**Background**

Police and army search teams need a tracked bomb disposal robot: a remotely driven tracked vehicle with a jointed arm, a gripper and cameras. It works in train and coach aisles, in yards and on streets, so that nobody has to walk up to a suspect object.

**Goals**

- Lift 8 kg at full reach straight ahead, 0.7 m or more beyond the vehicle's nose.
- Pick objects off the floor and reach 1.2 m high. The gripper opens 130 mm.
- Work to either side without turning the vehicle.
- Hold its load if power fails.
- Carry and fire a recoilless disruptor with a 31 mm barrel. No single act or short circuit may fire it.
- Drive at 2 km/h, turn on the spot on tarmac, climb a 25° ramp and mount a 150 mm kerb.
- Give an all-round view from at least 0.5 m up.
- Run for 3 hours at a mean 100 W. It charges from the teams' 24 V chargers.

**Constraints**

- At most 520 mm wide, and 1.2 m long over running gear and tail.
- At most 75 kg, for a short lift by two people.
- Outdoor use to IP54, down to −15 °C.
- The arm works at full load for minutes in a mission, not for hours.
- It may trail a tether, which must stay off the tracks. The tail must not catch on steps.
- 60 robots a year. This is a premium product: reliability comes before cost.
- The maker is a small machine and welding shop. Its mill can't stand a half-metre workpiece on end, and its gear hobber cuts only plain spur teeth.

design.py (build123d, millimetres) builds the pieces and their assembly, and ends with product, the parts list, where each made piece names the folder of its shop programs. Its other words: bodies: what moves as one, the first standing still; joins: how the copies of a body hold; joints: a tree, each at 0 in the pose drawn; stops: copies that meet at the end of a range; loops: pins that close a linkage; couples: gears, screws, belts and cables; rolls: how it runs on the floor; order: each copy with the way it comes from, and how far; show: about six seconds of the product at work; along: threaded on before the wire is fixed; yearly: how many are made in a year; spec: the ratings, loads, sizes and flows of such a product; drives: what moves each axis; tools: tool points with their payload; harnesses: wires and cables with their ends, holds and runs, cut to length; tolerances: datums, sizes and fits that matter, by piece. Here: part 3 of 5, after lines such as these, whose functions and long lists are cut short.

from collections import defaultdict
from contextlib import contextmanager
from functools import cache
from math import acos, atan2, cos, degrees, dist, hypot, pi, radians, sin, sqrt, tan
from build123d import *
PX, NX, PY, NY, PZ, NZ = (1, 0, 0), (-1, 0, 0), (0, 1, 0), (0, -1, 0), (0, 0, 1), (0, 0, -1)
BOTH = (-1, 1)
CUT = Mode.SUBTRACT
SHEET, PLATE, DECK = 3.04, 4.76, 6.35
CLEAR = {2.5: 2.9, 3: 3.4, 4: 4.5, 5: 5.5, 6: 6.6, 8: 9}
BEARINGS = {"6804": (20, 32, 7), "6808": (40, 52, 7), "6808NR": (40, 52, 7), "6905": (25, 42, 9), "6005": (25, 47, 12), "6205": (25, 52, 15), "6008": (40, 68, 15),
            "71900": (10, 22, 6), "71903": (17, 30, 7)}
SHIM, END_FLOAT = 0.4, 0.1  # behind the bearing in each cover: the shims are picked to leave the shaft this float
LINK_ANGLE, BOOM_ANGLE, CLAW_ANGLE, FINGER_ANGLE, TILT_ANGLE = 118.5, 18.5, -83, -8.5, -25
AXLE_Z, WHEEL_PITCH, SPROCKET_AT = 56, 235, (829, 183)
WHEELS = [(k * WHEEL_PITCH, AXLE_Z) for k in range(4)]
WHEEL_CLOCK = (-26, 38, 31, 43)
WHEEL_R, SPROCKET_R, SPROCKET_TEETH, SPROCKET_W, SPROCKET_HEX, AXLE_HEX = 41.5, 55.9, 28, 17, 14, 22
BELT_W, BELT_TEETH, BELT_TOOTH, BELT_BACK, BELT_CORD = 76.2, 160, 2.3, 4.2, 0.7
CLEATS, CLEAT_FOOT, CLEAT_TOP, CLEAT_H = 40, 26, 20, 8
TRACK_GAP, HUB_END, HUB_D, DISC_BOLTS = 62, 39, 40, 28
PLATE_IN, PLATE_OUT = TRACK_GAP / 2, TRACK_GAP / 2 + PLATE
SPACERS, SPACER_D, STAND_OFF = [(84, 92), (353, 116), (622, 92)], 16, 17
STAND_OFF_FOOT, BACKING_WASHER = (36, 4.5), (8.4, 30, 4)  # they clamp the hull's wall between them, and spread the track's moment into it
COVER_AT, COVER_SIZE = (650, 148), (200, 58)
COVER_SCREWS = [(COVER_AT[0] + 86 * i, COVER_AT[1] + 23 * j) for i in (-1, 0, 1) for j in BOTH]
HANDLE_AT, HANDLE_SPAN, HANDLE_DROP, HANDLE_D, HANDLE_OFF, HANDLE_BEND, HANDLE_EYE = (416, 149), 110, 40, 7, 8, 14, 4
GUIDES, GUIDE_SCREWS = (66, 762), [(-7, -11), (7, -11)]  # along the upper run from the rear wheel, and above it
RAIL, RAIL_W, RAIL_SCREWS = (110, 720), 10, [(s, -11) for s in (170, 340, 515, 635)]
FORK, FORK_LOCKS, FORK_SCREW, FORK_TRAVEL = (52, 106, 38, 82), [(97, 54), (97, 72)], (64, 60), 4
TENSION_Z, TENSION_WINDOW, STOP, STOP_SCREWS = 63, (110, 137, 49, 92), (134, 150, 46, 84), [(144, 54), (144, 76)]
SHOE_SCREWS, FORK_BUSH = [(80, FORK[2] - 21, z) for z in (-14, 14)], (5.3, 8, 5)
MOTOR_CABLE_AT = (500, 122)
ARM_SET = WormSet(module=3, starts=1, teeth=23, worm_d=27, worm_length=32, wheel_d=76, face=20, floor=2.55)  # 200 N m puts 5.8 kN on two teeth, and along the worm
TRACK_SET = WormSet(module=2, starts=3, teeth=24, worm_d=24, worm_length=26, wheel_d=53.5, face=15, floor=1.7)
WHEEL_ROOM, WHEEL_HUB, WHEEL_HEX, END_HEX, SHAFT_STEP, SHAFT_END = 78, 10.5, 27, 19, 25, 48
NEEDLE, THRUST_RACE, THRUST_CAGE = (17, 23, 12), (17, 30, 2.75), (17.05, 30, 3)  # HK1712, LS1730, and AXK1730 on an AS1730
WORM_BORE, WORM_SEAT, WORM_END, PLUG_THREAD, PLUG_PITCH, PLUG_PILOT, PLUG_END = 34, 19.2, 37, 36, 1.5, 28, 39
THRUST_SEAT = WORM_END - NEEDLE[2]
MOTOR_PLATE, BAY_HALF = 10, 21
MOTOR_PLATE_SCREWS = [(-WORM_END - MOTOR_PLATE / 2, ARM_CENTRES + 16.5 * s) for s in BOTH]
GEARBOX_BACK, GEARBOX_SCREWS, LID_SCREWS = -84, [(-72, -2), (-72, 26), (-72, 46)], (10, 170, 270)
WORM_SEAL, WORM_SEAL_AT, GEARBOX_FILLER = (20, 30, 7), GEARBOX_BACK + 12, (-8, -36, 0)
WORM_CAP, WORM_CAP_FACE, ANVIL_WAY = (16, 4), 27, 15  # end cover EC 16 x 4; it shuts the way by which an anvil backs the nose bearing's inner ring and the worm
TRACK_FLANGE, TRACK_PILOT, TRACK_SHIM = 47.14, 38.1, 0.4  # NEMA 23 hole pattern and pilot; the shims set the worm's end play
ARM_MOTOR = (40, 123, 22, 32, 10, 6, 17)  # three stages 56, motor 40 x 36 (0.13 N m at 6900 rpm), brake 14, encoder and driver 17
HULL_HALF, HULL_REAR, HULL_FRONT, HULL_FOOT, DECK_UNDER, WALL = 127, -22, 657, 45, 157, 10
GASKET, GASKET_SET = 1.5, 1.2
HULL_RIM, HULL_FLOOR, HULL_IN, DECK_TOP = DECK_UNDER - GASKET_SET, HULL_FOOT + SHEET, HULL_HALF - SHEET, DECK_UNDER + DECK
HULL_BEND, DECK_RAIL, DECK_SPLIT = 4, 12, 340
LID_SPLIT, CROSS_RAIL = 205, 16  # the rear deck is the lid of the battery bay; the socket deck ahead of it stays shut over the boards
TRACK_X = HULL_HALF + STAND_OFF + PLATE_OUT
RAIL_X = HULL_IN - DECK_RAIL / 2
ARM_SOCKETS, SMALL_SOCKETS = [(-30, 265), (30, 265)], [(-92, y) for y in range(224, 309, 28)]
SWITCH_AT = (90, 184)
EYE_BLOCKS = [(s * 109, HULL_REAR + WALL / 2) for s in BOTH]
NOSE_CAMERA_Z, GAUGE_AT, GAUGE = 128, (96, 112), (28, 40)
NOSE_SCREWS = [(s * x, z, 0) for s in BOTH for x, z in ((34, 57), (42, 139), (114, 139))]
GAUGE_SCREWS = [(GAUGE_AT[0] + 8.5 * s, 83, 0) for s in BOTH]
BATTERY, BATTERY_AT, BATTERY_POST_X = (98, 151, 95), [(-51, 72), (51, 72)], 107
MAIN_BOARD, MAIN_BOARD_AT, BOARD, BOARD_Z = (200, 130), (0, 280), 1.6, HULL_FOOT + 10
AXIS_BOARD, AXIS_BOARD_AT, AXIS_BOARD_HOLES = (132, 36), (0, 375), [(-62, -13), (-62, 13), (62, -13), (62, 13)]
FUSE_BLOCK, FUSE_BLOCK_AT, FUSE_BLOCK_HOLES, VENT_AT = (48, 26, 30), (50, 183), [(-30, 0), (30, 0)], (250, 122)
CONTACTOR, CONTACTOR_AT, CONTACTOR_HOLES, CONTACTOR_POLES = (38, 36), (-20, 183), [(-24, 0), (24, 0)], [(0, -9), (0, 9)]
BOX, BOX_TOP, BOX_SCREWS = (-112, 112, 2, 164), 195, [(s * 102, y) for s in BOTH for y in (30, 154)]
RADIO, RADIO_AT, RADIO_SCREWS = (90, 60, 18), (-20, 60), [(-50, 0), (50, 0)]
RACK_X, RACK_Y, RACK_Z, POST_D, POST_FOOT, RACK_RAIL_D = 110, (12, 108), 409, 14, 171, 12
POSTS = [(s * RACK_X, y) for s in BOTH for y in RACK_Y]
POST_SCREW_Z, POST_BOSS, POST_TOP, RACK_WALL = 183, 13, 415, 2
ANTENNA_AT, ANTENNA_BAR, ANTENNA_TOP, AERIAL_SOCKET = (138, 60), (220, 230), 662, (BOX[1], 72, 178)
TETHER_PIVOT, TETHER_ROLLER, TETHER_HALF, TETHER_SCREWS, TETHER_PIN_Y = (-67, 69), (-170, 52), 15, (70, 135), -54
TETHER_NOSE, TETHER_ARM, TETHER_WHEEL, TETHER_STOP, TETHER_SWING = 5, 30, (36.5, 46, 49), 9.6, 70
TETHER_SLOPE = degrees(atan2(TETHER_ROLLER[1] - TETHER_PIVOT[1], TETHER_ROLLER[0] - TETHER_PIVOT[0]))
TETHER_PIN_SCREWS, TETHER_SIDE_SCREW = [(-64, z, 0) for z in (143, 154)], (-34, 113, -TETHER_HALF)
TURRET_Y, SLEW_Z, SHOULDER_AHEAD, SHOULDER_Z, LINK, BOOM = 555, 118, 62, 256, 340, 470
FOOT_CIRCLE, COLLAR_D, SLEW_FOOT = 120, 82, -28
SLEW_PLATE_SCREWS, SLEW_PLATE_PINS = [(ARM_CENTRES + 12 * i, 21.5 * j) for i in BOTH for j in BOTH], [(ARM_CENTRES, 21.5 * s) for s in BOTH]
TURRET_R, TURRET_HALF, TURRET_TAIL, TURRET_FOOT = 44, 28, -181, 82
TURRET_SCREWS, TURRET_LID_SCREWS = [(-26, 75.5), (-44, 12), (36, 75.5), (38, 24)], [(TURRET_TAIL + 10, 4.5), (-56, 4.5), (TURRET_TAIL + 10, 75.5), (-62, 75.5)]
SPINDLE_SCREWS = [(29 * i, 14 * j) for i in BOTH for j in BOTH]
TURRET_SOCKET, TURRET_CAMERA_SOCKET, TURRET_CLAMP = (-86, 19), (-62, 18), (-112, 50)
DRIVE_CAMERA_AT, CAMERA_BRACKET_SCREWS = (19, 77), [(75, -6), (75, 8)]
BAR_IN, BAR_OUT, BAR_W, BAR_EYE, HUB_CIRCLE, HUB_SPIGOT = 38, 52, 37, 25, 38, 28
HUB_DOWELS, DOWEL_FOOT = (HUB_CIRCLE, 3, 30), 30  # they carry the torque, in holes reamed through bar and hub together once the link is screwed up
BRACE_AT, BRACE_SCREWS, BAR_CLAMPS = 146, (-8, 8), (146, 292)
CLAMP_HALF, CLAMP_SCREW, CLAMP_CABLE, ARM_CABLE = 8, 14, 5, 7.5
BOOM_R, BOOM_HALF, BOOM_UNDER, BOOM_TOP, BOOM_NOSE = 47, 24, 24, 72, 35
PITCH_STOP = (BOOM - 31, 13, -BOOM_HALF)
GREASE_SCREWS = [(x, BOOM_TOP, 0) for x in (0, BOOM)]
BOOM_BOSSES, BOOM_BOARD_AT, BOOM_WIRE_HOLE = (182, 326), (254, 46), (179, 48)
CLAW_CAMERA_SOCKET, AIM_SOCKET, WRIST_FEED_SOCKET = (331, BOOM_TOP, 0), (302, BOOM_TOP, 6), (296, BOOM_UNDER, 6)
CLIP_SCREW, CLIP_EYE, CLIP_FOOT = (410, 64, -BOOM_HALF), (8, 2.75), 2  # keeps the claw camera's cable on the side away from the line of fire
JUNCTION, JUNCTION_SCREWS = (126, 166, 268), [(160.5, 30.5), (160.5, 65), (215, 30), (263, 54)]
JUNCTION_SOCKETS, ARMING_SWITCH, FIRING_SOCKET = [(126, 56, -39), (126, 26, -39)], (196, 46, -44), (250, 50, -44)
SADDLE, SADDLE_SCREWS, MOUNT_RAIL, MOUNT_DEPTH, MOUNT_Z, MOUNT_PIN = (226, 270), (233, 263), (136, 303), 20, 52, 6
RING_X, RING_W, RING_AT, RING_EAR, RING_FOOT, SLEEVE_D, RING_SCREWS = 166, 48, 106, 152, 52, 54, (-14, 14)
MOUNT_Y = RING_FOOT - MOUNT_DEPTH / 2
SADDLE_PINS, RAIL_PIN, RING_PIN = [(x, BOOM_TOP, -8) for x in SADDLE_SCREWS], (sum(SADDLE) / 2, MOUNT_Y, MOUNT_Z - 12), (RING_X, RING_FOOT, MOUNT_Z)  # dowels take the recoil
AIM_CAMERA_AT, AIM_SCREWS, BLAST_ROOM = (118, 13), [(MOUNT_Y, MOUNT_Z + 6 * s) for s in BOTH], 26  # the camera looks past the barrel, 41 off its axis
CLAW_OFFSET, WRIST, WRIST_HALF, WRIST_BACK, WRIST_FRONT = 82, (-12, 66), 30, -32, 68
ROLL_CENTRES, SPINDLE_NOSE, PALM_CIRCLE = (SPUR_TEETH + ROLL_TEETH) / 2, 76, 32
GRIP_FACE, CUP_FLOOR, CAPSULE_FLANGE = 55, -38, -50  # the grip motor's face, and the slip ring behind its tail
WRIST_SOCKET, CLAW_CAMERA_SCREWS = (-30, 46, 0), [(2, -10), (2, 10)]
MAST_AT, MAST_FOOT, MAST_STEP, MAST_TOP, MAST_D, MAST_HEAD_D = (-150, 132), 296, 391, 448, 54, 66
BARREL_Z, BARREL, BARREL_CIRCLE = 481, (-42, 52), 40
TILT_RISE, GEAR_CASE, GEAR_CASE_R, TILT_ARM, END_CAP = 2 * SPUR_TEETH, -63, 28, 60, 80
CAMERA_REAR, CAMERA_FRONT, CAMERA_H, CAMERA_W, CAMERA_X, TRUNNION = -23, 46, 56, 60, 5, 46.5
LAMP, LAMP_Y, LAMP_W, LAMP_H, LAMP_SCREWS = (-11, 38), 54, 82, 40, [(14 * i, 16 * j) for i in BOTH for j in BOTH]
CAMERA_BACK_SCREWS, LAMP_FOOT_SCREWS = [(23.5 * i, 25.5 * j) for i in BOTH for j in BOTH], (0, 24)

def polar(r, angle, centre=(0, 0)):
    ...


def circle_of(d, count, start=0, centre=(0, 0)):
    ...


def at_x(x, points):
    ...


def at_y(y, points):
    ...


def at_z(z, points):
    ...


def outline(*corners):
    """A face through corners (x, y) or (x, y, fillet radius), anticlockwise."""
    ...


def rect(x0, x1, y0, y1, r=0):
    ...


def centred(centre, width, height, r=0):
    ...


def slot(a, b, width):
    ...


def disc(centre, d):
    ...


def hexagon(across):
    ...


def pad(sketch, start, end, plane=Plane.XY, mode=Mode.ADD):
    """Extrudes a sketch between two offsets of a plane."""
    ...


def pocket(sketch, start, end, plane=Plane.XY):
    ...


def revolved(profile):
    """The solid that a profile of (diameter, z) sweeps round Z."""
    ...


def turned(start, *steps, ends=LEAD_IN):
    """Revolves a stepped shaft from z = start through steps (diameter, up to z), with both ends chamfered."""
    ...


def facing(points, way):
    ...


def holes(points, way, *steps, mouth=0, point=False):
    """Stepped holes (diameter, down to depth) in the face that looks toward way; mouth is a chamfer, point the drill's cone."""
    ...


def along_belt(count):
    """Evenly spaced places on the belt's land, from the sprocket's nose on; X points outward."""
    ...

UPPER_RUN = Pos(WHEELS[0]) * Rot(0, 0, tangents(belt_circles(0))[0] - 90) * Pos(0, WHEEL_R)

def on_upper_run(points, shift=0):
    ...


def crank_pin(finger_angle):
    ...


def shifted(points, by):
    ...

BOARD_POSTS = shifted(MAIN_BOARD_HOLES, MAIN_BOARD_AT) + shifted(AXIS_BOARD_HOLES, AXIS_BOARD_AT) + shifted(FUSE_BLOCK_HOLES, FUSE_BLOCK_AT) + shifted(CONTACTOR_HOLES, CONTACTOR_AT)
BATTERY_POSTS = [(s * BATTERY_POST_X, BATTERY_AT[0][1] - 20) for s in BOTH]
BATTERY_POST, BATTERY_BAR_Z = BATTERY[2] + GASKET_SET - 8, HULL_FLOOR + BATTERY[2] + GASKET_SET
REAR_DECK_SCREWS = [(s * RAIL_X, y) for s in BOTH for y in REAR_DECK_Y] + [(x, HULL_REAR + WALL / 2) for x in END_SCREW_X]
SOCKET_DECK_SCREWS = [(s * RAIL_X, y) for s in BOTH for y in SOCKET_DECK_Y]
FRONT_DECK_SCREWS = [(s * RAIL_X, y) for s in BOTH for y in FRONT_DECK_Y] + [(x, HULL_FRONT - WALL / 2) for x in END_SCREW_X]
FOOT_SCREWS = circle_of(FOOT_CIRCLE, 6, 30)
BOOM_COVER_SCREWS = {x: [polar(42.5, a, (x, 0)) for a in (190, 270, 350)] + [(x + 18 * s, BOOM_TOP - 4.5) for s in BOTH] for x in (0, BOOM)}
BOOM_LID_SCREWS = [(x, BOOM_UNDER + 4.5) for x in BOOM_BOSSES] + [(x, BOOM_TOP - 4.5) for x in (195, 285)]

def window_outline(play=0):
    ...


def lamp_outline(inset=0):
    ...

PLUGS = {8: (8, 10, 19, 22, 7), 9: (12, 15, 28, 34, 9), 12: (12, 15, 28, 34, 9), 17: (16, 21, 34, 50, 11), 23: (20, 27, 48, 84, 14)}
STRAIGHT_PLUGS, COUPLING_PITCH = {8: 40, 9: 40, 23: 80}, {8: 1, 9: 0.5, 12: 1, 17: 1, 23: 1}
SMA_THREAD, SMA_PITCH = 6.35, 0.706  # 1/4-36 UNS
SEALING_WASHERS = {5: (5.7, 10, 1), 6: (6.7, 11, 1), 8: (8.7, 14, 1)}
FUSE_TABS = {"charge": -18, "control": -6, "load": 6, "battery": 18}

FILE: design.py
def make_panel_nut(d, across, height):
    with BuildPart() as nut:
        pad(hexagon(across), 0, height)
        Hole(d / 2)
    return nut.part


def make_board_stand_off():
    with BuildPart() as post:
        pad(disc((0, 0), 4.2), 0, 10)
        holes([(0, 0, 10)], PZ, (3, 5.5))
    return post.part


def make_lock_nut():
    with BuildPart() as nut:
        pad(hexagon(8), 0, 4.7)
        turned(3, (7.5, 6.2))
        Hole(2.5)
    return nut.part


def make_aerial_socket():
    with BuildPart() as socket:
        turned(-13, (SMA_THREAD, 9), ends=0.3)
        pad(hexagon(11), 0, 2)
    return socket.part


def make_cable_gland():
    with BuildPart() as gland:
        add(revolved([(6.6, -8), (16, -8), (16, 0), (15.2, 0), (15.2, 5.5), (21.2, 5.5), (21.2, 19), (15.2, 25), (6.6, 25)]))
        pad(hexagon(19), 0, 3.5)
    return gland.part


def make_vent_plug():
    with BuildPart() as vent:
        turned(-7, (12, 0), (15, 6))
        pad(hexagon(16), 0, 4)
    return vent.part


def make_worm_cap():
    with BuildPart() as cap:
        turned(0, WORM_CAP, ends=0.3)
        holes([(0, 0, 0)], NZ, (WORM_CAP[0] - 3, WORM_CAP[1] - 1.5))
    return cap.part


def make_fuse_block():
    with BuildPart() as block:
        pad(centred((0, 0), *FUSE_BLOCK[:2], 2), 0, FUSE_BLOCK[2])
        pad(slot(*FUSE_BLOCK_HOLES, 10), 0, BOARD)
        holes(at_z(BOARD, FUSE_BLOCK_HOLES), PZ, (CLEAR[3], BOARD))
        for x in FUSE_TABS.values():
            pad(centred((x, 0), 0.8, 6.3), FUSE_BLOCK[2], FUSE_BLOCK[2] + 8)
    return block.part


def make_contactor():
    with BuildPart() as contactor:
        turned(0, CONTACTOR, ends=0)
        pad(slot(*CONTACTOR_HOLES, 10), 0, BOARD)
        holes(at_z(BOARD, CONTACTOR_HOLES), PZ, (CLEAR[3], BOARD))
        for pole in CONTACTOR_POLES:
            pad(centred(pole, 10, 10, 1), CONTACTOR[1], CONTACTOR[1] + 5)
    return contactor.part


def make_cable_clip():
    """The cable runs along X."""
    with BuildPart() as clip:
        pad(rect(-4, CLIP_EYE[0], 0, CLIP_FOOT), -4, 4, Plane.YZ)
        pad(disc(CLIP_EYE, 2 * CLIP_EYE[1]), -4, 4, Plane.YZ)
        holes([(4, *CLIP_EYE)], PX, (3.5, 8))
        holes([(0, 0, CLIP_FOOT)], PZ, (CLEAR[3], CLIP_FOOT))
    return clip.part


def make_angled_plug(size):
    _, nut, height, reach, tail = PLUGS[size]
    with BuildPart() as plug:
        turned(4, (nut, 4 + 0.8 * nut), (nut - 1, height + nut / 2 - 0.5))
        add(Pos(0, 0, height) * Rot(0, 90, 0) * revolved([(0, 0), (nut - 2.5, 0), (nut - 2.5, 0.55 * reach), (nut - 1.5, 0.55 * reach), (nut - 1.5, 0.75 * reach), (tail, reach), (0, reach)]))
        holes([(0, 0, 4)], NZ, (size, 7))
    return plug.part


def make_straight_plug(size):
    nut, tail, reach = PLUGS[size][1], PLUGS[size][4], STRAIGHT_PLUGS[size]
    with BuildPart() as plug:
        turned(4, (nut, 0.3 * reach), (0.85 * nut, 0.55 * reach), (0.93 * nut, 0.8 * reach), (tail, reach))
        holes([(0, 0, 4)], NZ, (size, 7))
    return plug.part


def make_grommet():
    with BuildPart() as grommet:
        turned(-SHEET - 1, (10, -SHEET), (8.2, 0), (11, 3), ends=0.3)
        Hole(1.75)
    return grommet.part

def make_battery():
    with BuildPart() as battery:
        pad(centred((0, 0), *BATTERY[:2], 3), 0, BATTERY[2])
        for s in BOTH:
            pad(centred((28 * s, 62), 6.3, 3), BATTERY[2], BATTERY[2] + 5)
            pad(centred((28 * s, 66), 6.3, 8), BATTERY[2] + 4.2, BATTERY[2] + 5)
    return battery.part


def make_battery_handle():
    half, top = BATTERY[0] / 2, BATTERY[2]
    with BuildPart() as strap:
        for grow, mode in ((0.5, Mode.ADD), (0, CUT)):
            pad(outline((-half - grow, top - 60), (half + grow, top - 60), (half + grow, top + 8 + grow, 7 + grow), (-half - grow, top + 8 + grow, 7 + grow)), -12.5, 12.5, Plane.XZ, mode)
    return strap.part


def make_radio():
    with BuildPart() as radio:
        pad(centred((0, 0), *RADIO[:2], 3), 0, RADIO[2])
        pad(centred((0, 0), RADIO[0] + 20, 16, 3), 0, 2)
        holes(at_z(2, RADIO_SCREWS), PZ, (CLEAR[3], 2))
    return radio.part


def make_stop_button():
    with BuildPart() as switch:
        turned(-38, (21, -DECK - 1), (22, 0), (30, 5), (16, 31), (28, 40), ends=1.5)
    return switch.part


def make_battery_gauge():
    with BuildPart() as gauge:
        pad(centred((0, 0), *GAUGE, 3.5), -WALL, 0)
        pad(centred((0, 0), GAUGE[0] + 9, GAUGE[1] + 9, 3), 0, 3)
        pocket(centred((0, 0), 18, 34, 1), 2, 3)
    return gauge.part


def make_bullet_camera(d, length):
    with BuildPart() as camera:
        turned(-length, (d, 0), (20, 7), ends=1)
        holes([(0, 0, 7)], PZ, (14, 1.5))
        if d > 30:
            turned(-length - 11, (8, -length - 3), (11, -length + 1))
    return camera.part


def make_claw_camera():
    with BuildPart() as camera:
        pad(rect(-3, 56, WRIST_FRONT, WRIST_FRONT + 3), -16, 16)
        pad(outline((10, WRIST_FRONT), (56, WRIST_FRONT), (58, 90), (12, 100)), -16, 16)
        pad(Pos(35, 107) * Rot(0, 0, -12) * centred((0, 0), 50, 44, 3), -22, 22)
        holes(at_y(WRIST_FRONT + 3, CLAW_CAMERA_SCREWS), PY, (CLEAR[3], 3))
        holes([(*polar(25, -12, (35, 107)), 0)], (*polar(1, -12), 0), (30, 2), (14, 4))
    return camera.part


def make_zoom_camera():
    with BuildPart() as camera:
        pad(rect(-24, 18, -19, 19, 10), -5, CAMERA_FRONT - 6, Plane.YZ)
        holes([(CAMERA_FRONT - 6, 0, 0)], PX, (26, 2))
        holes([(x, -24, 0) for x in LAMP_FOOT_SCREWS], NY, (3, 6))
    return camera.part


def make_camera_window():
    with BuildPart() as window:
        pad(window_outline(), 0, 2)
    return window.part


def make_lamp_module():
    with BuildPart() as module:
        pad(lamp_outline(7.3), LAMP[1] - 16, LAMP[1] - 4)
        for s in BOTH:
            pad(disc((0, 15 * s), 24), LAMP[1] - 4, LAMP[1] - 1.5)
    return module.part


def make_antenna():
    with BuildPart() as antenna:
        turned(-14, (12, 0), (17, 8), (13, 16), (18, 40), (22, ANTENNA_TOP - ANTENNA_BAR[1]), ends=1.5)
    return antenna.part


def make_knob(length):
    with BuildPart() as knob:
        turned(-length, (6, 0), (13, 8), (32, 19), ends=0.8)
        with PolarLocations(19, 5):
            Hole(6)
    return knob.part


def make_cable_eye():
    with BuildPart() as eye:
        turned(-5, (4, 0), (7, 3), (2.6, 4), ends=0.3)
        with Locations((0, 0, 14)):
            Torus(10, 1.5, rotation=(90, 0, 0))
    return eye.part


def make_grease_cap():
    with BuildPart() as cap:
        turned(-3.5, (6, 0), (13, 9), ends=0.8)
    return cap.part


def make_capsule_stator():
    with BuildPart() as stator:
        turned(CAPSULE_FLANGE - 10, (12.5, CUP_FLOOR - 4.5))
        pad(centred((0, 0), 9, 33.6), CAPSULE_FLANGE, CAPSULE_FLANGE + 3)
        holes([(0, 0, CUP_FLOOR - 4.5)], PZ, (8.06, 10))
    return stator.part


def make_socket_cap():
    with BuildPart() as cap:
        turned(4, (16, 22), ends=1)
        holes([(0, 0, 4)], NZ, (12, 7))
    return cap.part


def make_arming_switch():
    with BuildPart() as switch:
        turned(-8, (12, 1))
        pad(centred((0, 0), 17, 26, 2), 0, 9)
    return switch.part


def make_shoulder_screw():
    with BuildPart() as screw:
        turned(-11, (8, 0), (9.96, 10), (16, 15))
        pocket(hexagon(5), 12, 15)
    return screw.part


# ---------------------------------------------------------------- frames

WORLD, SIDE, FLIP = Location(), Plane.YZ.location, Rot(180, 0, 0)
ALONG_X = Plane.YZ.location  # turns a piece's Z onto X, and its X onto Y
TRACKS = {s: Pos(s * TRACK_X, 0, 0) * SIDE for s in BOTH}
SIDES = {-1: "left", 1: "right"}
NOSE_WALL, REAR_WALL = Pos(0, HULL_FRONT) * Rot(0, 0, 180) * Plane.XZ.location, Pos(0, HULL_REAR) * Plane.XZ.location
SLEW = Pos(0, TURRET_Y, SLEW_Z) * Rot(0, 0, 90)
SHOULDER = Pos(0, TURRET_Y + SHOULDER_AHEAD, SHOULDER_Z) * SIDE
TURRET = SHOULDER * FLIP
LOWER = SHOULDER * Rot(0, 0, LINK_ANGLE)
UPPER = LOWER * Pos(LINK, 0) * Rot(0, 0, BOOM_ANGLE - LINK_ANGLE)
ELBOW, PITCH_DRIVE = UPPER * Rot(0, 180, 0), UPPER * Pos(BOOM, 0)
CLAW = PITCH_DRIVE * Rot(0, 0, CLAW_ANGLE - BOOM_ANGLE) * Pos(0, 0, -CLAW_OFFSET)
ROLL = CLAW * ALONG_X
MAST = Pos(MAST_AT)
HEAD = MAST * Pos(0, 0, BARREL_Z) * SIDE
SIGHT = HEAD * Pos(0, TILT_RISE, CAMERA_X) * Rot(0, 0, TILT_ANGLE)
LAMP_FRAME = SIGHT * Pos(0, LAMP_Y) * ALONG_X


def point(frame, p=(0, 0, 0)):
    return [round(v, 4) for v in (frame * Pos(p)).position]


def heading(frame, way=PZ):
    return [round(v, 6) + 0.0 for v in (frame * Pos(way)).position - frame.position]


def seat(frame, p, way, toward):
    return frame * Plane(origin=p, x_dir=toward, z_dir=way).location


# ---------------------------------------------------------------- where each copy goes, in the order of assembly

places, bodies, mated = defaultdict(list), defaultdict(list, hull=[]), {}
joins, joints, couples, loops, drives, benches = [], [], [], [], [], [[]]


def copy_of(name, body, place):
    places[name].append(place)
    bodies[body].append(f"{name}-{len(places[name])}")
    return bodies[body][-1]


def step(copies, way=None, travel=60, **how):
    benches[-1].append({"put": copies, **({"from": list(way), "travel": travel} if way else {}), **how})


def put(name, body, place, way=PZ, travel=60, into=None, by="press", **how):
    """One copy, which comes from way in its own coordinates and may be joined into another."""
    copy = copy_of(name, body, place)
    step([copy], heading(place, way) if benches[-1] else None, travel, **how)
    if into:
        joins.append([copy, into, by])
    return copy


def put_all(name, body, spots, way=PZ, travel=60, into=None, by="press"):
    copies = [copy_of(name, body, spot) for spot in spots]
    step(copies, heading(spots[0], way), travel)
    joins.extend([copy, into, by] for copy in copies if into)
    return copies


def screws(name, body, frame, points, way):
    # Every screw in metal is locked; only some say so in their name
    return put_all(name, body, [frame * spot for spot in facing(points, way)], travel=int(name.partition(",")[0].rpartition("x")[2]) + 15)


def sealed_screws(kind, m, length, frame, points, way):
    """Screws through the hull, each on a bonded seal."""
    put_all(f"Sealing washer M{m}", "hull", [frame * spot for spot in facing(points, way)], travel=15)
    screws(f"{kind} M{m}x{length}", "hull", frame * Pos(Vector(way) * SEALING_WASHERS[m][2]), points, way)


@contextmanager
def group(name, way, travel=100, **how):
    """What is built aside, and then goes in as one."""
    benches.append([])
    yield
    steps = benches.pop()
    benches[-1].append({"group": name, "steps": steps})
    step(["@" + name], way if len(benches[-1]) > 1 else None, travel, **how)


def bearing(size, place, outer_body, inner_body, way=PZ, housing=None, shaft=None, travel=60):
    outer, inner = copy_of(f"Bearing {size} outer ring", outer_body, place), copy_of(f"Bearing {size} inner ring", inner_body, place)
    step([outer, inner], heading(place, way), travel)
    joins.extend([ring, other, "press"] for ring, other in ((outer, housing), (inner, shaft)) if other)  # seats of k5 and J7, drawn at the nominal size
    return outer, inner


def hinge(name, on, moves, frame, way=PZ, **more):
    joints.append({"name": name, "type": "hinge", "on": on, "moves": moves, "at": point(frame), "axis": heading(frame, way), **more})


def motor(name, body, rotor_body, place, clock=0, shift=0, travel=40):
    pair = [copy_of(name, body, place), copy_of(name + " shaft", rotor_body, place * Pos(0, 0, shift) * Rot(0, 0, clock))]
    step(pair, heading(place, NZ), travel)
    return pair


def worm_axis(frame, gears):
    return seat(frame, (0, gears.centres, 0), PX, NY)


def arm_motor(joint, name, body, frame, clock, plate="Motor plate", way=PZ):
    """A gearmotor on its plate; clock is the worm wheel's angle in the frame."""
    axis = worm_axis(frame, ARM_SET)
    with group(f"{joint} motor", None, path=[heading(frame, (-7.2, 0, 0)), heading(frame, Vector(way) * 60)]):
        put(plate, body, frame)
        pair = motor(name, body, f"{joint} worm", axis * Pos(0, 0, -WORM_END - MOTOR_PLATE), clock * ARM_SET.ratio)
        screws("Countersunk screw M3x16", body, axis, at_z(-WORM_END, circle_of(ARM_MOTOR[3], 4, 45)), PZ)
    return pair


def worm_thrust(joint, body, end, way):
    """A needle thrust bearing on the shoulder that lies toward Z."""
    pair = [copy_of("Needle thrust bearing", body, end * Pos(0, 0, THRUST_SEAT - THRUST_CAGE[2])), copy_of("Needle thrust race", f"{joint} worm", end * Pos(0, 0, WORM_SEAT))]
    step(pair, heading(end, way), 90)


def inner_worm_bearings(joint, body, frame, housing):
    """They go in before the wheel, whose throat bars their way."""
    end = worm_axis(frame, ARM_SET) * FLIP
    put("Needle bearing", body, end * Pos(0, 0, THRUST_SEAT), NZ, 90, into=housing)
    worm_thrust(joint, body, end, NZ)


def arm_worm(joint, body, frame, clock, housing):
    """The worm is screwed in through the wheel's teeth, and packed with grease."""
    axis = worm_axis(frame, ARM_SET)
    worm = put("Arm worm", f"{joint} worm", axis * Rot(0, 0, clock * ARM_SET.ratio), travel=90, lead=ARM_SET.lead, at=point(axis))
    worm_thrust(joint, body, axis, PZ)
    with group(f"{joint} plug", heading(axis), 25):
        cap = put("Worm plug", body, axis, into=housing, by="glue")  # screwed in to preload the thrust bearings; the glue is a thread lock that can be undone
        put("Needle bearing", body, axis * Pos(0, 0, THRUST_SEAT), NZ, 20, into=cap)
    hinge(f"{joint} worm", body, f"{joint} worm", axis)
    return worm


def shim(size, body, place):
    """Behind the outer ring of a bearing that stands on place."""
    put(f"Shim {size}", body, place * Pos(0, 0, BEARINGS[size][2] + END_FLOAT), travel=40)


def connector(size, plug, body, place):
    mated[tuple(point(place))] = size, put(f"Socket M{size}", body, place, travel=20), put(plug, body, place, travel=12)


hull = put("Hull tub", "hull", WORLD)
put("Nose wall", "hull", NOSE_WALL, into=hull, by="weld")  # TIG seams
rear_wall = put("Rear wall", "hull", REAR_WALL, into=hull, by="weld")
rails = put_all("Deck rail", "hull", [Pos(s * RAIL_X, 0, HULL_RIM) for s in BOTH], into=hull, by="weld")
cross_rail = put("Cross rail", "hull", Pos(0, LID_SPLIT, HULL_RIM))
joins.extend([cross_rail, rail, "weld"] for rail in rails)
put_all("Board stand-off", "hull", [Pos(x, y, HULL_FOOT) for x, y in BOARD_POSTS], NZ, 20, into=hull)  # clinched: the sheet flows into a groove behind the sunk head
put("Battery tray", "hull", Pos(0, 0, HULL_FLOOR), travel=130)


def fit_track_drive(frame, side):
    drive, axle_body, worm_body = frame * Pos(SPROCKET_AT) * FLIP, f"{side} sprocket", f"{side} track worm"
    axis = worm_axis(drive, TRACK_SET)
    box = put("Track gearbox", "hull", drive)
    bearing("71900", axis * Pos(0, 0, 16), "hull", worm_body, NZ, box, travel=120)
    with group(f"{side} axle", heading(drive), 60):
        axle = put("Sprocket axle", axle_body, drive)
        gear = put("Track worm wheel", axle_body, drive, into=axle)
        bearing("6804", drive * Pos(0, 0, -16), "hull", axle_body, NZ, box, axle)
        bearing("6804", drive * Pos(0, 0, 9), "hull", axle_body, PZ, None, axle)
    shim("6804", "hull", drive * Pos(0, 0, 9))
    lid = put("Gearbox lid", "hull", drive)
    screws("Countersunk screw M3x10", "hull", drive, at_z(21, [polar(31.5, a) for a in LID_SCREWS]), PZ)
    # The case hangs nose down over an anvil of 14 mm, which takes the force as the worm and then its rear bearing are pressed home
    worm = put("Track worm", worm_body, axis, NZ, 120, lead=TRACK_SET.lead, at=point(axis))
    joins.append([bodies[worm_body][0], worm, "press"])
    put("Worm seal", "hull", axis * Pos(0, 0, WORM_SEAL_AT), NZ, 30, into=box)
    bearing("71903", axis * Pos(0, 0, GEARBOX_BACK + 2), "hull", worm_body, NZ, box, worm)
    put("Worm cap", "hull", axis * Pos(0, 0, WORM_CAP_FACE - WORM_CAP[1]), travel=20, into=box)
    put("Vent plug", "hull", seat(drive, GEARBOX_FILLER, NY, PX), travel=20)  # breather, and filler for fluid grease
    put("Worm shim", "hull", axis * Pos(0, 0, GEARBOX_BACK + 2 - TRACK_SHIM), NZ, 20)
    pair = motor("Track motor", "hull", worm_body, axis * Pos(0, 0, GEARBOX_BACK), shift=-8)
    screws("Cap screw M4x16", "hull", axis, at_z(GEARBOX_BACK - 6, circle_of(TRACK_FLANGE * 2 ** 0.5, 4, 45)), NZ)
    for end, housing in ((drive, lid), (drive * FLIP, box)):
        put("Axle seal", "hull", end * Pos(0, 0, 17), into=housing)
        sprocket = put("Sprocket", axle_body, end * Pos(0, 0, HUB_END - SPROCKET_W))
        put("Axle washer", axle_body, end * Pos(0, 0, 31.5))
        screws("Button screw M6x12, thread lock", axle_body, end, [(0, 0, 33.1)], PZ)
    hinge(f"{side} track", "hull", axle_body, drive)
    hinge(f"{side} track worm", "hull", worm_body, axis)
    couples.append({"follows": f"{side} track worm", "drive": f"{side} track", "ratio": TRACK_SET.ratio, "between": [worm, gear]})
    drives.append({"joint": f"{side} track", "by": pair, "rated": 18, "peak": 30, "speed": 635, "brake": True})  # 12 A, and the bridge's limit of 20 A
    return sprocket


def handle_mount(s):
    return TRACKS[s] * Pos(*HANDLE_AT, s * PLATE_OUT) * Rot(0, 90 - 90 * s, 0)


def fit_side_plate(s, face, wheels):
    """A plate with its bearings and slide rail; an outer one has the handle's studs."""
    side, frame, out, inward = SIDES[s], TRACKS[s], (0, 0, face), WORLD if face < 0 else FLIP
    plate = put(f"{side.title()} {'outer' if face == s else 'inner'} plate", "hull", frame * Pos(0, 0, face * PLATE_IN))
    for k in (1, 2, 3):
        bearing("6808NR", frame * Pos(*WHEELS[k], face * PLATE_OUT) * inward, "hull", f"{side} wheel {k}", PZ, plate, wheels[k])
    if face == s:
        spots = [handle_mount(s) * Pos(e * HANDLE_SPAN / 2, 0) for e in BOTH]
        put_all("Handle stud", "hull", spots)
        put_all("Lock nut", "hull", [spot * Pos(0, 0, -PLATE) * FLIP for spot in spots], travel=20)
    put("Slide rail", "hull", frame * UPPER_RUN * Pos(0, 0, face * (PLATE_IN - RAIL_W / 2)), (0, 0, -face))
    screws("Countersunk screw M4x12", "hull", frame, at_z(face * PLATE_OUT, on_upper_run(RAIL_SCREWS)), out)


def fit_handle(s):
    name, mount = f"{SIDES[s]} handle", handle_mount(s)
    studs = [copy for copy in bodies["hull"] if copy.startswith("Handle stud")][-2:]
    put("Handle", name, mount * Pos(0, 0, HANDLE_OFF))
    for e, stud in zip(BOTH, studs):
        put("Pin 3x16", "hull", mount * Pos(e * HANDLE_SPAN / 2 - 8, 0, HANDLE_OFF) * ALONG_X, (0, 0, e), 20, into=stud)
    hinge(name, "hull", name, mount * Pos(0, 0, HANDLE_OFF), NX, range=[0, 114], holds_by="hand")


def fit_track_unit(s):
    side, frame = SIDES[s], TRACKS[s]
    spots = [frame * Pos(centre) * Rot(0, 0, clock) for centre, clock in zip(WHEELS, WHEEL_CLOCK)]
    wheels = [copy_of("Road wheel" if k else "Rear wheel", f"{side} wheel {k}", spot) for k, spot in enumerate(spots)]
    fit_side_plate(s, -s, wheels)
    step(wheels[1:], (s, 0, 0))
    with group(f"{side} fork", (s, 0, 0)):
        put("Tension block", "hull", frame)
        screws("Hex bolt M8x40", "hull", frame, [(STOP[0] - 5.3, TENSION_Z, 0)], PX)
        pin = put("Pin 5x60", "hull", frame * Pos(*FORK_SCREW, -30))
        for face in BOTH:
            with group(f"{side} cheek {face + 2}", (face, 0, 0)):
                cheek = put(f"{SIDES[face].title()} tension cheek", "hull", frame * Pos(0, 0, face * (PLATE_IN - PLATE)), into=pin)
                bearing("6808NR", frame * Pos(*WHEELS[0], face * PLATE_IN) * (WORLD if face < 0 else FLIP), "hull", f"{side} wheel 0", PZ, cheek, wheels[0])
            if face < 0:
                step(wheels[:1], PX)
    put("Tension stop", "hull", frame, (0, 0, s), 80)
    with group(f"{side} track drive", (s, 0, 0)):
        sprocket = fit_track_drive(frame, side)
    with group(f"{side} outer plate", (s, 0, 0)):
        fit_side_plate(s, s, wheels)
        put_all("Track spacer", "hull", [frame * Pos(p) for p in SPACERS], (0, 0, -s))
        screws("Hex bolt M8x20", "hull", frame, at_z(s * PLATE_OUT, SPACERS), (0, 0, s))
    for face in BOTH:
        out = (0, 0, face)
        screws("Countersunk screw M5x16", "hull", frame, at_z(face * PLATE_OUT, STOP_SCREWS + [(SPROCKET_AT[0] + x, SPROCKET_AT[1] - y) for x, y in GEARBOX_SCREWS]), out)
        put("Motor cover", "hull", frame * Pos(*COVER_AT, face * PLATE_OUT) * (FLIP if face < 0 else WORLD))
        screws("Button screw M4x8", "hull", frame, at_z(face * (PLATE_OUT + SHEET), COVER_SCREWS), out)
    # The outer screws lock the fork lengthways. The inner ones bear on bushes that slide in their slots, and stay tight when the belt is tensioned
    put_all("Fork bush", "hull", [frame * spot for spot in facing(at_z(-s * PLATE_IN, FORK_LOCKS), (0, 0, -s))], travel=20)
    for face in BOTH:
        screws("Button screw M5x20", "hull", frame, at_z(face * (PLATE_OUT if face == s else PLATE_IN + FORK_BUSH[2]), FORK_LOCKS), (0, 0, face))
    put("Track shoe", "hull", frame, NY)
    screws("Button screw M5x20", "hull", frame, [(x, y + 10, z) for x, y, z in SHOE_SCREWS], NY)
    with group(f"{side} belt", (s, 0, 0)):
        belt = put("Track belt", "hull", frame * Pos(0, 0, -BELT_W / 2))
        put_all("Cleat", "hull", [frame * spot * Pos(BELT_BACK, 0) for spot in along_belt(CLEATS)], travel=90, into=belt, by="weld")  # hot-plate welds
    for face in BOTH:
        out, outward = (0, 0, face), Rot(0, 90 - 90 * face, 0)
        for run in GUIDES:
            guide = frame * UPPER_RUN * Pos(run, 0, face * PLATE_OUT) * outward
            put("Track guide", "hull", guide)
            screws("Cap screw M4x12", "hull", guide, at_z(7.5, GUIDE_SCREWS), PZ)
        for name, body, spot in [("Sprocket disc", f"{side} sprocket", frame * Pos(SPROCKET_AT) * Rot(0, 0, 90)), *(("Wheel disc", f"{side} wheel {k}", p) for k, p in enumerate(spots))]:
            put(name, body, spot * Pos(0, 0, face * HUB_END) * outward)
            screws("Hex bolt M6x16, thread lock", body, spot, at_z(face * (HUB_END + SHEET), circle_of(DISC_BOLTS, 2)), out)
    fit_handle(s)
    for k, spot in enumerate(spots):
        hinge(f"{side} wheel {k}", "hull", f"{side} wheel {k}", spot, NZ)
        couples.append({"follows": f"{side} wheel {k}", "drive": f"{side} track", "between": [wheels[k], sprocket], "belt": belt})


for s in BOTH:
    wall = Pos(s * HULL_HALF, 0, 0) * SIDE
    outward = WORLD if s > 0 else FLIP
    put("Cable gland", "hull", wall * Pos(MOTOR_CABLE_AT) * outward * Pos(0, 0, -SHEET) * FLIP, travel=20)
    put("Cable bush", "hull", wall * Pos(MOTOR_CABLE_AT) * outward)
    put("Vent plug", "hull", wall * Pos(VENT_AT) * outward, travel=20)
    put("Panel nut", "hull", wall * Pos(VENT_AT) * outward * Pos(0, 0, -SHEET - 2.5), NZ, 20)
    put_all("Stand off", "hull", [wall * Pos(p) * outward for p in SPACERS])
    with group(f"{SIDES[s]} track unit", (s, 0, 0)):
        fit_track_unit(s)
    put_all("Backing washer", "hull", facing(at_x(s * HULL_IN, SPACERS), (-s, 0, 0)), travel=15)  # on a film of flange sealant
    sealed_screws("Hex bolt", 8, 45, WORLD, at_x(s * (HULL_IN - BACKING_WASHER[2]), SPACERS), (-s, 0, 0))

# Tether guide
put("Tether bracket", "hull", SIDE, NX)
sealed_screws("Hex bolt", 6, 20, REAR_WALL, [(0, z, -WALL) for z in TETHER_SCREWS], NZ)
put("Pin 8x70", "hull", Pos(0, TETHER_PIN_Y, TETHER_PIVOT[1] + 14), travel=90)
screws("Set screw M4x6", "hull", SIDE, TETHER_PIN_SCREWS, NX)
screws("Button screw M4x6", "hull", SIDE, [TETHER_SIDE_SCREW], NZ)
GUIDE, GUIDE_END = SIDE * Pos(TETHER_PIVOT) * Rot(0, 0, TETHER_SLOPE), SIDE * Pos(TETHER_ROLLER)
hinge("tether guide", "hull", "tether guide", GUIDE, NZ, range=[0, TETHER_SWING], holds_by="hand")  # the ground lifts it on a step, and it falls back
put("Tether pivot", "tether guide", GUIDE)
for s, outward in zip(BOTH, (FLIP, WORLD)):
    put("Tether sleeve", "tether guide", GUIDE * outward, travel=40)
    arm = put("Tether arm", "tether guide", GUIDE * outward * Pos(0, 0, TETHER_ARM), travel=30)
    screws("Button screw M8x20, thread lock", "tether guide", GUIDE * outward, [(0, 0, TETHER_ARM + DECK)], PZ)
    if s < 0:
        stop_pin = put("Pin 4x70", "tether guide", GUIDE * Pos(TETHER_STOP, 0, -35), travel=80)
        put("Tether axle", "tether guide", GUIDE_END)
        put("Tether roller", "tether roller", GUIDE_END, travel=80)
    joins.append([stop_pin, arm, "press"])
    put("Tether wheel", f"{SIDES[s]} tether wheel", GUIDE_END * outward, travel=30)
    put("Axle washer", "tether guide", GUIDE_END * outward * Pos(0, 0, TETHER_WHEEL[1] + 0.2), travel=20)
    screws("Button screw M6x12, thread lock", "tether guide", GUIDE_END * outward, [(0, 0, TETHER_WHEEL[1] + 1.8)], PZ)
    hinge(f"{SIDES[s]} tether wheel", "tether guide", f"{SIDES[s]} tether wheel", GUIDE_END * outward * Pos(0, 0, TETHER_WHEEL[0]))
hinge("tether roller", "tether guide", "tether roller", GUIDE_END)

# Inside the hull
put("Small camera", "hull", NOSE_WALL * Pos(0, NOSE_CAMERA_Z, -WALL), NZ, 20)
put("Battery gauge", "hull", REAR_WALL * Pos(GAUGE_AT), travel=20, into=rear_wall, by="glue")
screws("Button screw M3x6", "hull", REAR_WALL, GAUGE_SCREWS, PZ)
screws("Button screw M3x6", "hull", NOSE_WALL, NOSE_SCREWS, PZ)
put("Main board", "hull", Pos(*MAIN_BOARD_AT, BOARD_Z), travel=130)
put("Axis board", "hull", Pos(*AXIS_BOARD_AT, BOARD_Z), travel=130)
put("Fuse block", "hull", Pos(*FUSE_BLOCK_AT, BOARD_Z), travel=130)
step([copy_of("Contactor", "hull", Pos(*CONTACTOR_AT, BOARD_Z))], path=[[0, 0, 20], [0, -10, 0], [0, 0, 110]])
screws("Button screw M3x6", "hull", WORLD, at_z(BOARD_Z + BOARD, BOARD_POSTS), PZ)
put_all("Battery post", "hull", [Pos(x, y, HULL_FLOOR + 8) for x, y in BATTERY_POSTS], travel=130)
sealed_screws("Button screw", 5, 20, WORLD, at_z(HULL_FOOT, BATTERY_POSTS), NZ)
for side, spot in zip(SIDES.values(), BATTERY_AT):
    with group(f"{side} battery", PZ, 130):
        battery = put("Battery", "hull", Pos(*spot, HULL_FLOOR))
        put("Battery handle", "hull", Pos(*spot, HULL_FLOOR) * Pos(0, 8), travel=70, into=battery, by="glue")
with group("battery bar", PZ):
    strap = put("Battery bar", "hull", Pos(0, BATTERY_POSTS[0][1], BATTERY_BAR_Z))
    put("Battery pad", "hull", Pos(0, BATTERY_POSTS[0][1], BATTERY_BAR_Z - GASKET_SET / 2), NZ, into=strap, by="glue")
screws("Button screw M5x12", "hull", WORLD, at_z(BATTERY_BAR_Z + SHEET, BATTERY_POSTS), PZ)
put("Deck gasket", "hull", Pos(0, 0, DECK_UNDER - (GASKET + GASKET_SET) / 2))

# Front deck, slew drive and turret
TURRET_PLUG = seat(TURRET, (*TURRET_SOCKET, TURRET_HALF), PZ, NX)
TURRET_CAMERA_PLUG = seat(TURRET, (*TURRET_CAMERA_SOCKET, TURRET_HALF), PZ, PY)
CAMERA_BRACKET = TURRET * Pos(TURRET_R, 0) * ALONG_X
DRIVE_CAMERA_PLUG = seat(CAMERA_BRACKET, (*DRIVE_CAMERA_AT, -58), NZ, PX)
with group("front deck", PZ, 120):
    case = put("Slew case", "hull", SLEW)
    put_all("Pin 5x16", "hull", [SLEW * spot for spot in facing(at_x(9 - WORM_END, SLEW_PLATE_PINS), NX)], travel=20, into=case)
    inner_worm_bearings("turret", "hull", SLEW, case)
    deck = put("Front deck", "hull", Pos(0, 0, DECK_UNDER))  # on a film of flange sealant over the slew case
    put("Deck seal", "hull", seat(WORLD, (0, DECK_SPLIT, DECK_UNDER + DECK / 2), NY, PX), into=deck, by="glue")
    screws("Countersunk screw M8x16", "hull", SLEW, at_z(DECK_TOP - SLEW_Z, FOOT_SCREWS), PZ)
    with group("turret", PZ, 80):
        housing = put("Turret housing", "turret", TURRET)
        spindle = put("Slew spindle", "turret", SLEW, NZ)
        screws("Countersunk screw M6x20", "turret", SLEW, at_z(SHOULDER_Z - TURRET_FOOT - SLEW_Z - 8, SPINDLE_SCREWS), NZ)
        with group("slew collar", NZ, 80):
            collar = put("Slew collar", "hull", SLEW, into=case, by="glue")  # it slides in on retaining compound, which seals it; the spindle's screw draws it home
            bearing("6008", SLEW * Pos(0, 0, DECK_UNDER - SLEW_Z - 8), "hull", "turret", PZ, collar, spindle)
        slew_wheel = put("Arm worm wheel", "turret", SLEW, NZ, into=spindle)
        inner_worm_bearings("shoulder", "turret", TURRET, housing)
        with group("shoulder shaft", NX, 80):
            shoulder_shaft = put("Joint shaft", "lower link", LOWER)
            shoulder_wheel = put("Arm worm wheel", "lower link", LOWER * FLIP, travel=70, into=shoulder_shaft)
            bearing("6005", TURRET * FLIP * Pos(0, 0, WHEEL_HUB), "turret", "lower link", PZ, housing, shoulder_shaft)
            bearing("6005", TURRET * Pos(0, 0, WHEEL_HUB), "turret", "lower link", PZ, None, shoulder_shaft)
        shoulder_worm = arm_worm("shoulder", "turret", TURRET, -LINK_ANGLE, housing)
        shoulder_motor = arm_motor("shoulder", "Arm gearmotor", "turret", TURRET, -LINK_ANGLE)
        screws("Countersunk screw M4x16", "turret", TURRET, at_z(-TURRET_HALF, MOTOR_PLATE_SCREWS), NZ)
        shim("6005", "turret", TURRET * Pos(0, 0, WHEEL_HUB))
        cover = put("Turret cover", "turret", TURRET)  # like each lid, cap and cover of a drive or camera, on a film of flange sealant
        with group("turret lid", NX, 60):
            put("Turret lid", "turret", TURRET)
            connector(17, "Angled plug M17", "turret", TURRET_PLUG)
            connector(8, "Black plug M8", "turret", TURRET_CAMERA_PLUG)
        screws("Countersunk screw M3x12", "turret", TURRET, at_z(TURRET_HALF, TURRET_SCREWS + TURRET_LID_SCREWS), PZ)
        screws("Countersunk screw M4x16", "turret", TURRET, at_z(TURRET_HALF, MOTOR_PLATE_SCREWS), PZ)
        for end, bore in ((TURRET, cover), (TURRET * FLIP, housing)):
            put("Shoulder seal", "turret", end * Pos(0, 0, TURRET_HALF - 4), into=bore)
        put_all("Grease cap", "turret", [TURRET * spot for spot in facing([(0, 1 - TURRET_R, 8 * s) for s in BOTH], NY)])
    put("Slew spacer", "turret", SLEW, NZ)
    bearing("6205", SLEW * Pos(0, 0, SLEW_FOOT), "hull", "turret", NZ, case, spindle)
    put("Shaft washer", "turret", SLEW * Pos(0, 0, SLEW_FOOT) * FLIP)
    screws("Button screw M8x20, thread lock", "turret", SLEW, [(0, 0, SLEW_FOOT - 2)], NZ)
    slew_worm = arm_worm("turret", "hull", SLEW, 0, case)
    slew_motor = arm_motor("turret", "Light gearmotor", "hull", SLEW, 0, "Slew motor plate", NX)
    screws("Cap screw M4x16", "hull", SLEW, at_x(-WORM_END - MOTOR_PLATE, SLEW_PLATE_SCREWS), NX)
screws("Countersunk screw M4x16", "hull", WORLD, at_z(DECK_TOP, FRONT_DECK_SCREWS), PZ)

# Socket deck, rear deck, radio and rack
ARM_PLUGS = [seat(WORLD, (*p, DECK_TOP), PZ, PY) for p in ARM_SOCKETS]
DECK_PLUGS = [seat(WORLD, (*p, DECK_TOP), PZ, way) for p, way in zip(SMALL_SOCKETS, ((-1, -0.6, 0), PX, PX, PY))]
AERIAL_PLUG = seat(WORLD, AERIAL_SOCKET, PX, NY)
with group("socket deck", PZ, 80):
    put("Socket deck", "hull", Pos(0, 0, DECK_UNDER))
    for spot in ARM_PLUGS:
        connector(23, "Angled plug M23", "hull", spot)
    mast_socket = put("Socket M12", "hull", DECK_PLUGS[0], travel=20)
    for spot in DECK_PLUGS[1:3]:
        connector(12, "Socket cap", "hull", spot)
    connector(17, "Angled plug M17", "hull", DECK_PLUGS[3])
screws("Countersunk screw M4x16", "hull", WORLD, at_z(DECK_TOP, SOCKET_DECK_SCREWS), PZ)
with group("rear deck", PZ, 80):
    put("Rear deck", "hull", Pos(0, 0, DECK_UNDER))
    put("Radio", "hull", Pos(*RADIO_AT, DECK_TOP))
    screws("Button screw M3x8", "hull", WORLD, at_z(DECK_TOP + 2, shifted(RADIO_SCREWS, RADIO_AT)), PZ)
    put("Box gasket", "hull", Pos(0, 0, DECK_TOP - (GASKET - GASKET_SET) / 2))
    with group("radio box", PZ, 40):
        put("Radio box", "hull", WORLD)
        put("Aerial socket", "hull", AERIAL_PLUG, travel=20)
        put("Aerial nut", "hull", AERIAL_PLUG * Pos(0, 0, -7), NZ, 20)
    screws("Cap screw M4x16", "hull", WORLD, at_z(DECK_UNDER, BOX_SCREWS), NZ)
    put("Stop button", "hull", Pos(*SWITCH_AT, DECK_TOP))
screws("Countersunk screw M4x16", "hull", WORLD, at_z(DECK_TOP, REAR_DECK_SCREWS), PZ)
mated[tuple(point(DECK_PLUGS[0]))] = 12, mast_socket, put("Black plug M12", "hull", DECK_PLUGS[0], travel=12)

for s, centre in zip(BOTH, EYE_BLOCKS):
    block = Pos(*centre, DECK_TOP)
    put("Eye block", "hull", block)
    screws("Cap screw M4x14", "hull", block, at_z(8, circle_of(12, 2)), PZ)
    put("Cable eye", "hull", seat(block, (19 * s, 3, 5), (s, 0, 0), PZ), travel=20)
with group("rack", PZ):
    posts = [put("Rack post", "hull", Pos(POSTS[0]))]
    rails = [put("Rack side rail", "hull", Pos(-RACK_X, sum(RACK_Y) / 2, RACK_Z) * Rot(0, 0, 90), PX)]
    posts += [put("Rack post", "hull", Pos(POSTS[1]))]
    rails += put_all("Rack cross rail", "hull", [Pos(0, y, RACK_Z) for y in RACK_Y])
    posts += put_all("Rack post", "hull", [Pos(p) for p in POSTS[2:]], PX)
    rails += [put("Rack side rail", "hull", Pos(RACK_X, sum(RACK_Y) / 2, RACK_Z) * Rot(0, 0, 90))]
    joins.extend([rail, posts[k], "weld"] for rail, ends in zip(rails, ((0, 1), (0, 2), (1, 3), (2, 3))) for k in ends)  # TIG fillets
for s in BOTH:
    screws("Set screw M5x6", "hull", WORLD, [(s * (RACK_X + POST_BOSS), y, POST_SCREW_Z) for y in RACK_Y], (s, 0, 0))
put("Antenna bar", "hull", WORLD, PX)
put("Antenna clamp", "hull", WORLD, NX)
put("Short knob", "hull", seat(WORLD, (RACK_X - 15, ANTENNA_AT[1], sum(ANTENNA_BAR) / 2), NX, PZ))
put("Antenna", "hull", Pos(*ANTENNA_AT, ANTENNA_BAR[1]))

# Upper link, with the elbow and wrist drives
JUNCTION_PLUGS = [seat(UPPER, p, NX, PZ) for p in JUNCTION_SOCKETS]
CLAW_CAMERA_PLUG, AIM_PLUG = seat(UPPER, CLAW_CAMERA_SOCKET, PY, (1, 0, -0.8)), seat(UPPER, AIM_SOCKET, PY, NX)
WRIST_FEED_PLUG, FIRING_PLUG = seat(UPPER, WRIST_FEED_SOCKET, NY, (1, 0, -0.8)), seat(UPPER, FIRING_SOCKET, NZ, PX)
CLIP = seat(UPPER, CLIP_SCREW, NZ, PX)
ELBOW_AXIS, PITCH_AXIS = LOWER * Pos(LINK, 0), CLAW * Pos(0, 0, CLAW_OFFSET)
hubs = [put("Shoulder hub", "lower link", end, travel=30, into=shoulder_shaft) for end in (LOWER, LOWER * FLIP)]
right_bar = put("Right link bar", "lower link", LOWER, travel=30)
screws("Button screw M5x20", "lower link", LOWER, at_z(BAR_OUT, circle_of(HUB_CIRCLE, 6)), PZ)
put("Link brace", "lower link", LOWER * Pos(BRACE_AT, 0), NZ, 30)
screws("Button screw M5x25", "lower link", LOWER, [(BRACE_AT + x, 0, BAR_OUT) for x in BRACE_SCREWS], PZ)
with group("upper link", NX):
    beam = put("Upper link", "upper link", UPPER)
    heads = {joint: put(name, "upper link", UPPER, way, into=beam, by="weld") for joint, name, way in (("elbow", "Elbow housing", NX), ("wrist pitch", "Pitch housing", PX))}  # TIG butt seams
    put("Pin 8x20", "upper link", UPPER * Pos(PITCH_STOP) * Pos(0, 0, -8), NZ, into=heads["wrist pitch"])
    put_all("Pin 6x12", "upper link", [UPPER * spot * Pos(0, 0, -7) for spot in facing(SADDLE_PINS, PY)], travel=20, into=beam)
    arm_drives, shafts = {}, {}
    for joint, name, frame, clock, shaft_name, body, axis in (("elbow", "Arm gearmotor", ELBOW, BOOM_ANGLE - LINK_ANGLE, "Joint shaft", "lower link", ELBOW_AXIS),
                                                              ("wrist pitch", "Light gearmotor", PITCH_DRIVE, CLAW_ANGLE - BOOM_ANGLE, "Wrist shaft", "wrist", PITCH_AXIS)):
        housing = heads[joint]
        inner_worm_bearings(joint, "upper link", frame, housing)
        with group(f"{joint} shaft", PX, 80):
            shafts[joint] = shaft = put(shaft_name, body, axis)
            gear = put("Arm worm wheel", body, frame * Rot(0, 0, clock), travel=70, into=shaft)
            bearing("6905", axis * Pos(0, 0, -WHEEL_HUB - 9), "upper link", body, NZ, housing, shaft)
            bearing("6905", axis * Pos(0, 0, WHEEL_HUB), "upper link", body, PZ, None, shaft)
        worm, opening = arm_worm(joint, "upper link", frame, clock, housing), -1 if frame is ELBOW else 1
        arm_drives[joint] = arm_motor(joint, name, "upper link", frame, clock, way=(0, 0, opening)), worm, gear
        screws("Countersunk screw M4x12", "upper link", frame, at_z(-opening * BOOM_HALF, MOTOR_PLATE_SCREWS), (0, 0, -opening))
    screws("Button screw M4x6", "upper link", UPPER, GREASE_SCREWS, PY)
    put("Arm axis board", "upper link", UPPER * Pos(*BOOM_BOARD_AT, 4 - BAY_HALF))
    screws("Button screw M3x8", "upper link", UPPER, at_z(4 - BAY_HALF + BOARD, shifted(AXIS_BOARD_HOLES, BOOM_BOARD_AT)), PZ)
    connector(12, "Black plug M12", "upper link", WRIST_FEED_PLUG)
    connector(8, "Yellow plug M8", "upper link", AIM_PLUG)
    connector(12, "Yellow plug M12", "upper link", CLAW_CAMERA_PLUG)
    with group("junction box", NX, 60):
        put("Junction box", "upper link", UPPER)
        for spot in JUNCTION_PLUGS:
            connector(23, "Straight plug M23", "upper link", spot)
        put("Arming switch", "upper link", seat(UPPER, ARMING_SWITCH, NZ, PX))
        connector(9, "Shorting plug", "upper link", FIRING_PLUG)
    screws("Cap screw M3x20", "upper link", UPPER, at_z(-41, JUNCTION_SCREWS), NZ)
    covers = []
    for x, name in ((0, "Elbow cover"), (BOOM, "Pitch cover")):
        shim("6905", "upper link", UPPER * Pos(x, 0, WHEEL_HUB))
        covers.append(put(name, "upper link", UPPER))
        screws("Countersunk screw M3x8", "upper link", UPPER, at_z(BOOM_HALF, BOOM_COVER_SCREWS[x]), PZ)
    put("Upper link cover", "upper link", UPPER)
    screws("Countersunk screw M3x8", "upper link", UPPER, at_z(BAY_HALF + SHEET, BOOM_LID_SCREWS), PZ)
    for frame, s in zip((ELBOW, PITCH_DRIVE), BOTH):
        screws("Countersunk screw M4x12", "upper link", frame, at_z(s * (BAY_HALF + SHEET), MOTOR_PLATE_SCREWS), (0, 0, s))
    put("Cable clip", "upper link", CLIP, travel=20)
    screws("Button screw M3x6", "upper link", CLIP, [(0, 0, CLIP_FOOT)], PZ)
    for end, bore in ((UPPER, covers[0]), (UPPER * FLIP, heads["elbow"]), (PITCH_DRIVE * FLIP, heads["wrist pitch"])):
        put("Joint seal", "upper link", end * Pos(0, 0, BOOM_HALF - 4), into=bore)
    hubs += [put("Elbow hub", "lower link", end, travel=30, into=shafts["elbow"]) for end in (ELBOW_AXIS, ELBOW_AXIS * FLIP)]
left_bar = put("Left link bar", "lower link", LOWER * FLIP, travel=30)
screws("Button screw M5x20", "lower link", LOWER, at_z(BAR_OUT, circle_of(HUB_CIRCLE, 6, 0, (LINK, 0))), PZ)
screws("Button screw M5x20", "lower link", LOWER, at_z(-BAR_OUT, [*circle_of(HUB_CIRCLE, 6), *circle_of(HUB_CIRCLE, 6, 0, (LINK, 0))]), NZ)
screws("Cap screw M5x20", "lower link", LOWER, [(BRACE_AT + x, 0, 5.5 - BAR_OUT) for x in BRACE_SCREWS], NZ)
for boss, bar, end in zip(hubs, 2 * (right_bar, left_bar), places["Shoulder hub"] + places["Elbow hub"]):
    dowels = put_all("Pin 5x20", "lower link", [end * Pos(x, y, DOWEL_FOOT) for x, y in circle_of(*HUB_DOWELS)], travel=30, into=boss)
    joins.extend([dowel, bar, "press"] for dowel in dowels)
CABLE_CLAMPS = [TURRET * Pos(*TURRET_CLAMP, TURRET_HALF + CLAMP_HALF), *(LOWER * FLIP * Pos(x, 0, BAR_OUT + CLAMP_HALF) for x in BAR_CLAMPS)]
for spot, body in zip(CABLE_CLAMPS, ("turret", "lower link", "lower link")):
    put("Cable clamp", body, spot * FLIP, NZ, 20)
    put("Cable clamp", body, spot, PZ, 20)
    screws("Button screw M4x20", body, spot, at_z(CLAMP_HALF, circle_of(2 * CLAMP_SCREW, 2, 90)), PZ)
put("Camera bracket", "turret", CAMERA_BRACKET)
screws("Cap screw M4x12", "turret", CAMERA_BRACKET, at_z(DECK, CAMERA_BRACKET_SCREWS), PZ)
mated[tuple(point(DRIVE_CAMERA_PLUG))] = 8, put("Drive camera", "turret", CAMERA_BRACKET * Pos(DRIVE_CAMERA_AT), NZ, 15), put("Yellow plug M8", "turret", DRIVE_CAMERA_PLUG, travel=12)

# Disruptor clamp
saddle = put("Disruptor saddle", "upper link", UPPER, PY)
screws("Hex bolt M6x20", "upper link", UPPER, [(x, BOOM_TOP + 10, 8) for x in SADDLE_SCREWS], PY)
put("Pin 6x12", "upper link", UPPER * Pos(RAIL_PIN) * Pos(0, 0, -6), travel=20, into=saddle)
AIM_BRACKET = UPPER * Pos(MOUNT_RAIL[1], 0) * ALONG_X
with group("disruptor clamp", PX):
    rail = put("Disruptor rail", "upper link", UPPER)
    put("Pin 6x12", "upper link", seat(UPPER, RING_PIN, PY, PX) * Pos(0, 0, -6), travel=20, into=rail)
    clamp = put("Disruptor clamp", "upper link", seat(UPPER, (RING_X, RING_AT, MOUNT_Z), NX, PZ), PY)
    screws("Cap screw M6x30", "upper link", UPPER, [(RING_X + x, RING_FOOT - MOUNT_DEPTH, MOUNT_Z) for x in RING_SCREWS], NY)
    put("Disruptor sleeve", "upper link", UPPER * Pos(RING_X, RING_AT, MOUNT_Z) * ALONG_X, NZ, 90, into=clamp, by="clamp")
    put("Long knob", "upper link", UPPER * Pos(RING_X, RING_EAR, MOUNT_Z + 24))
    put("Aim bracket", "upper link", AIM_BRACKET, travel=20)
    screws("Cap screw M4x16", "upper link", AIM_BRACKET, at_z(DECK, AIM_SCREWS), PZ)
    put("Small camera", "upper link", AIM_BRACKET * Pos(AIM_CAMERA_AT), NZ, 20)
screws("Button screw M5x30", "upper link", UPPER, [(x, MOUNT_Y, MOUNT_Z + 9) for x in SADDLE_SCREWS], PZ)

# Wrist and gripper
put("Wrist bracket", "wrist", CLAW, NZ, into=shafts["wrist pitch"])
put("Shaft washer", "wrist", CLAW * Pos(0, 0, WRIST_HALF + 8) * FLIP)
screws("Button screw M8x20, thread lock", "wrist", CLAW, [(0, 0, WRIST_HALF + 6)], NZ)
ROLL_MOTOR, WRIST_PLUG = ROLL * Pos(ROLL_CENTRES, 0), seat(CLAW, WRIST_SOCKET, NX, (0, -0.7, 1))
NUT_X = crank_pin(FINGER_ANGLE)[0]
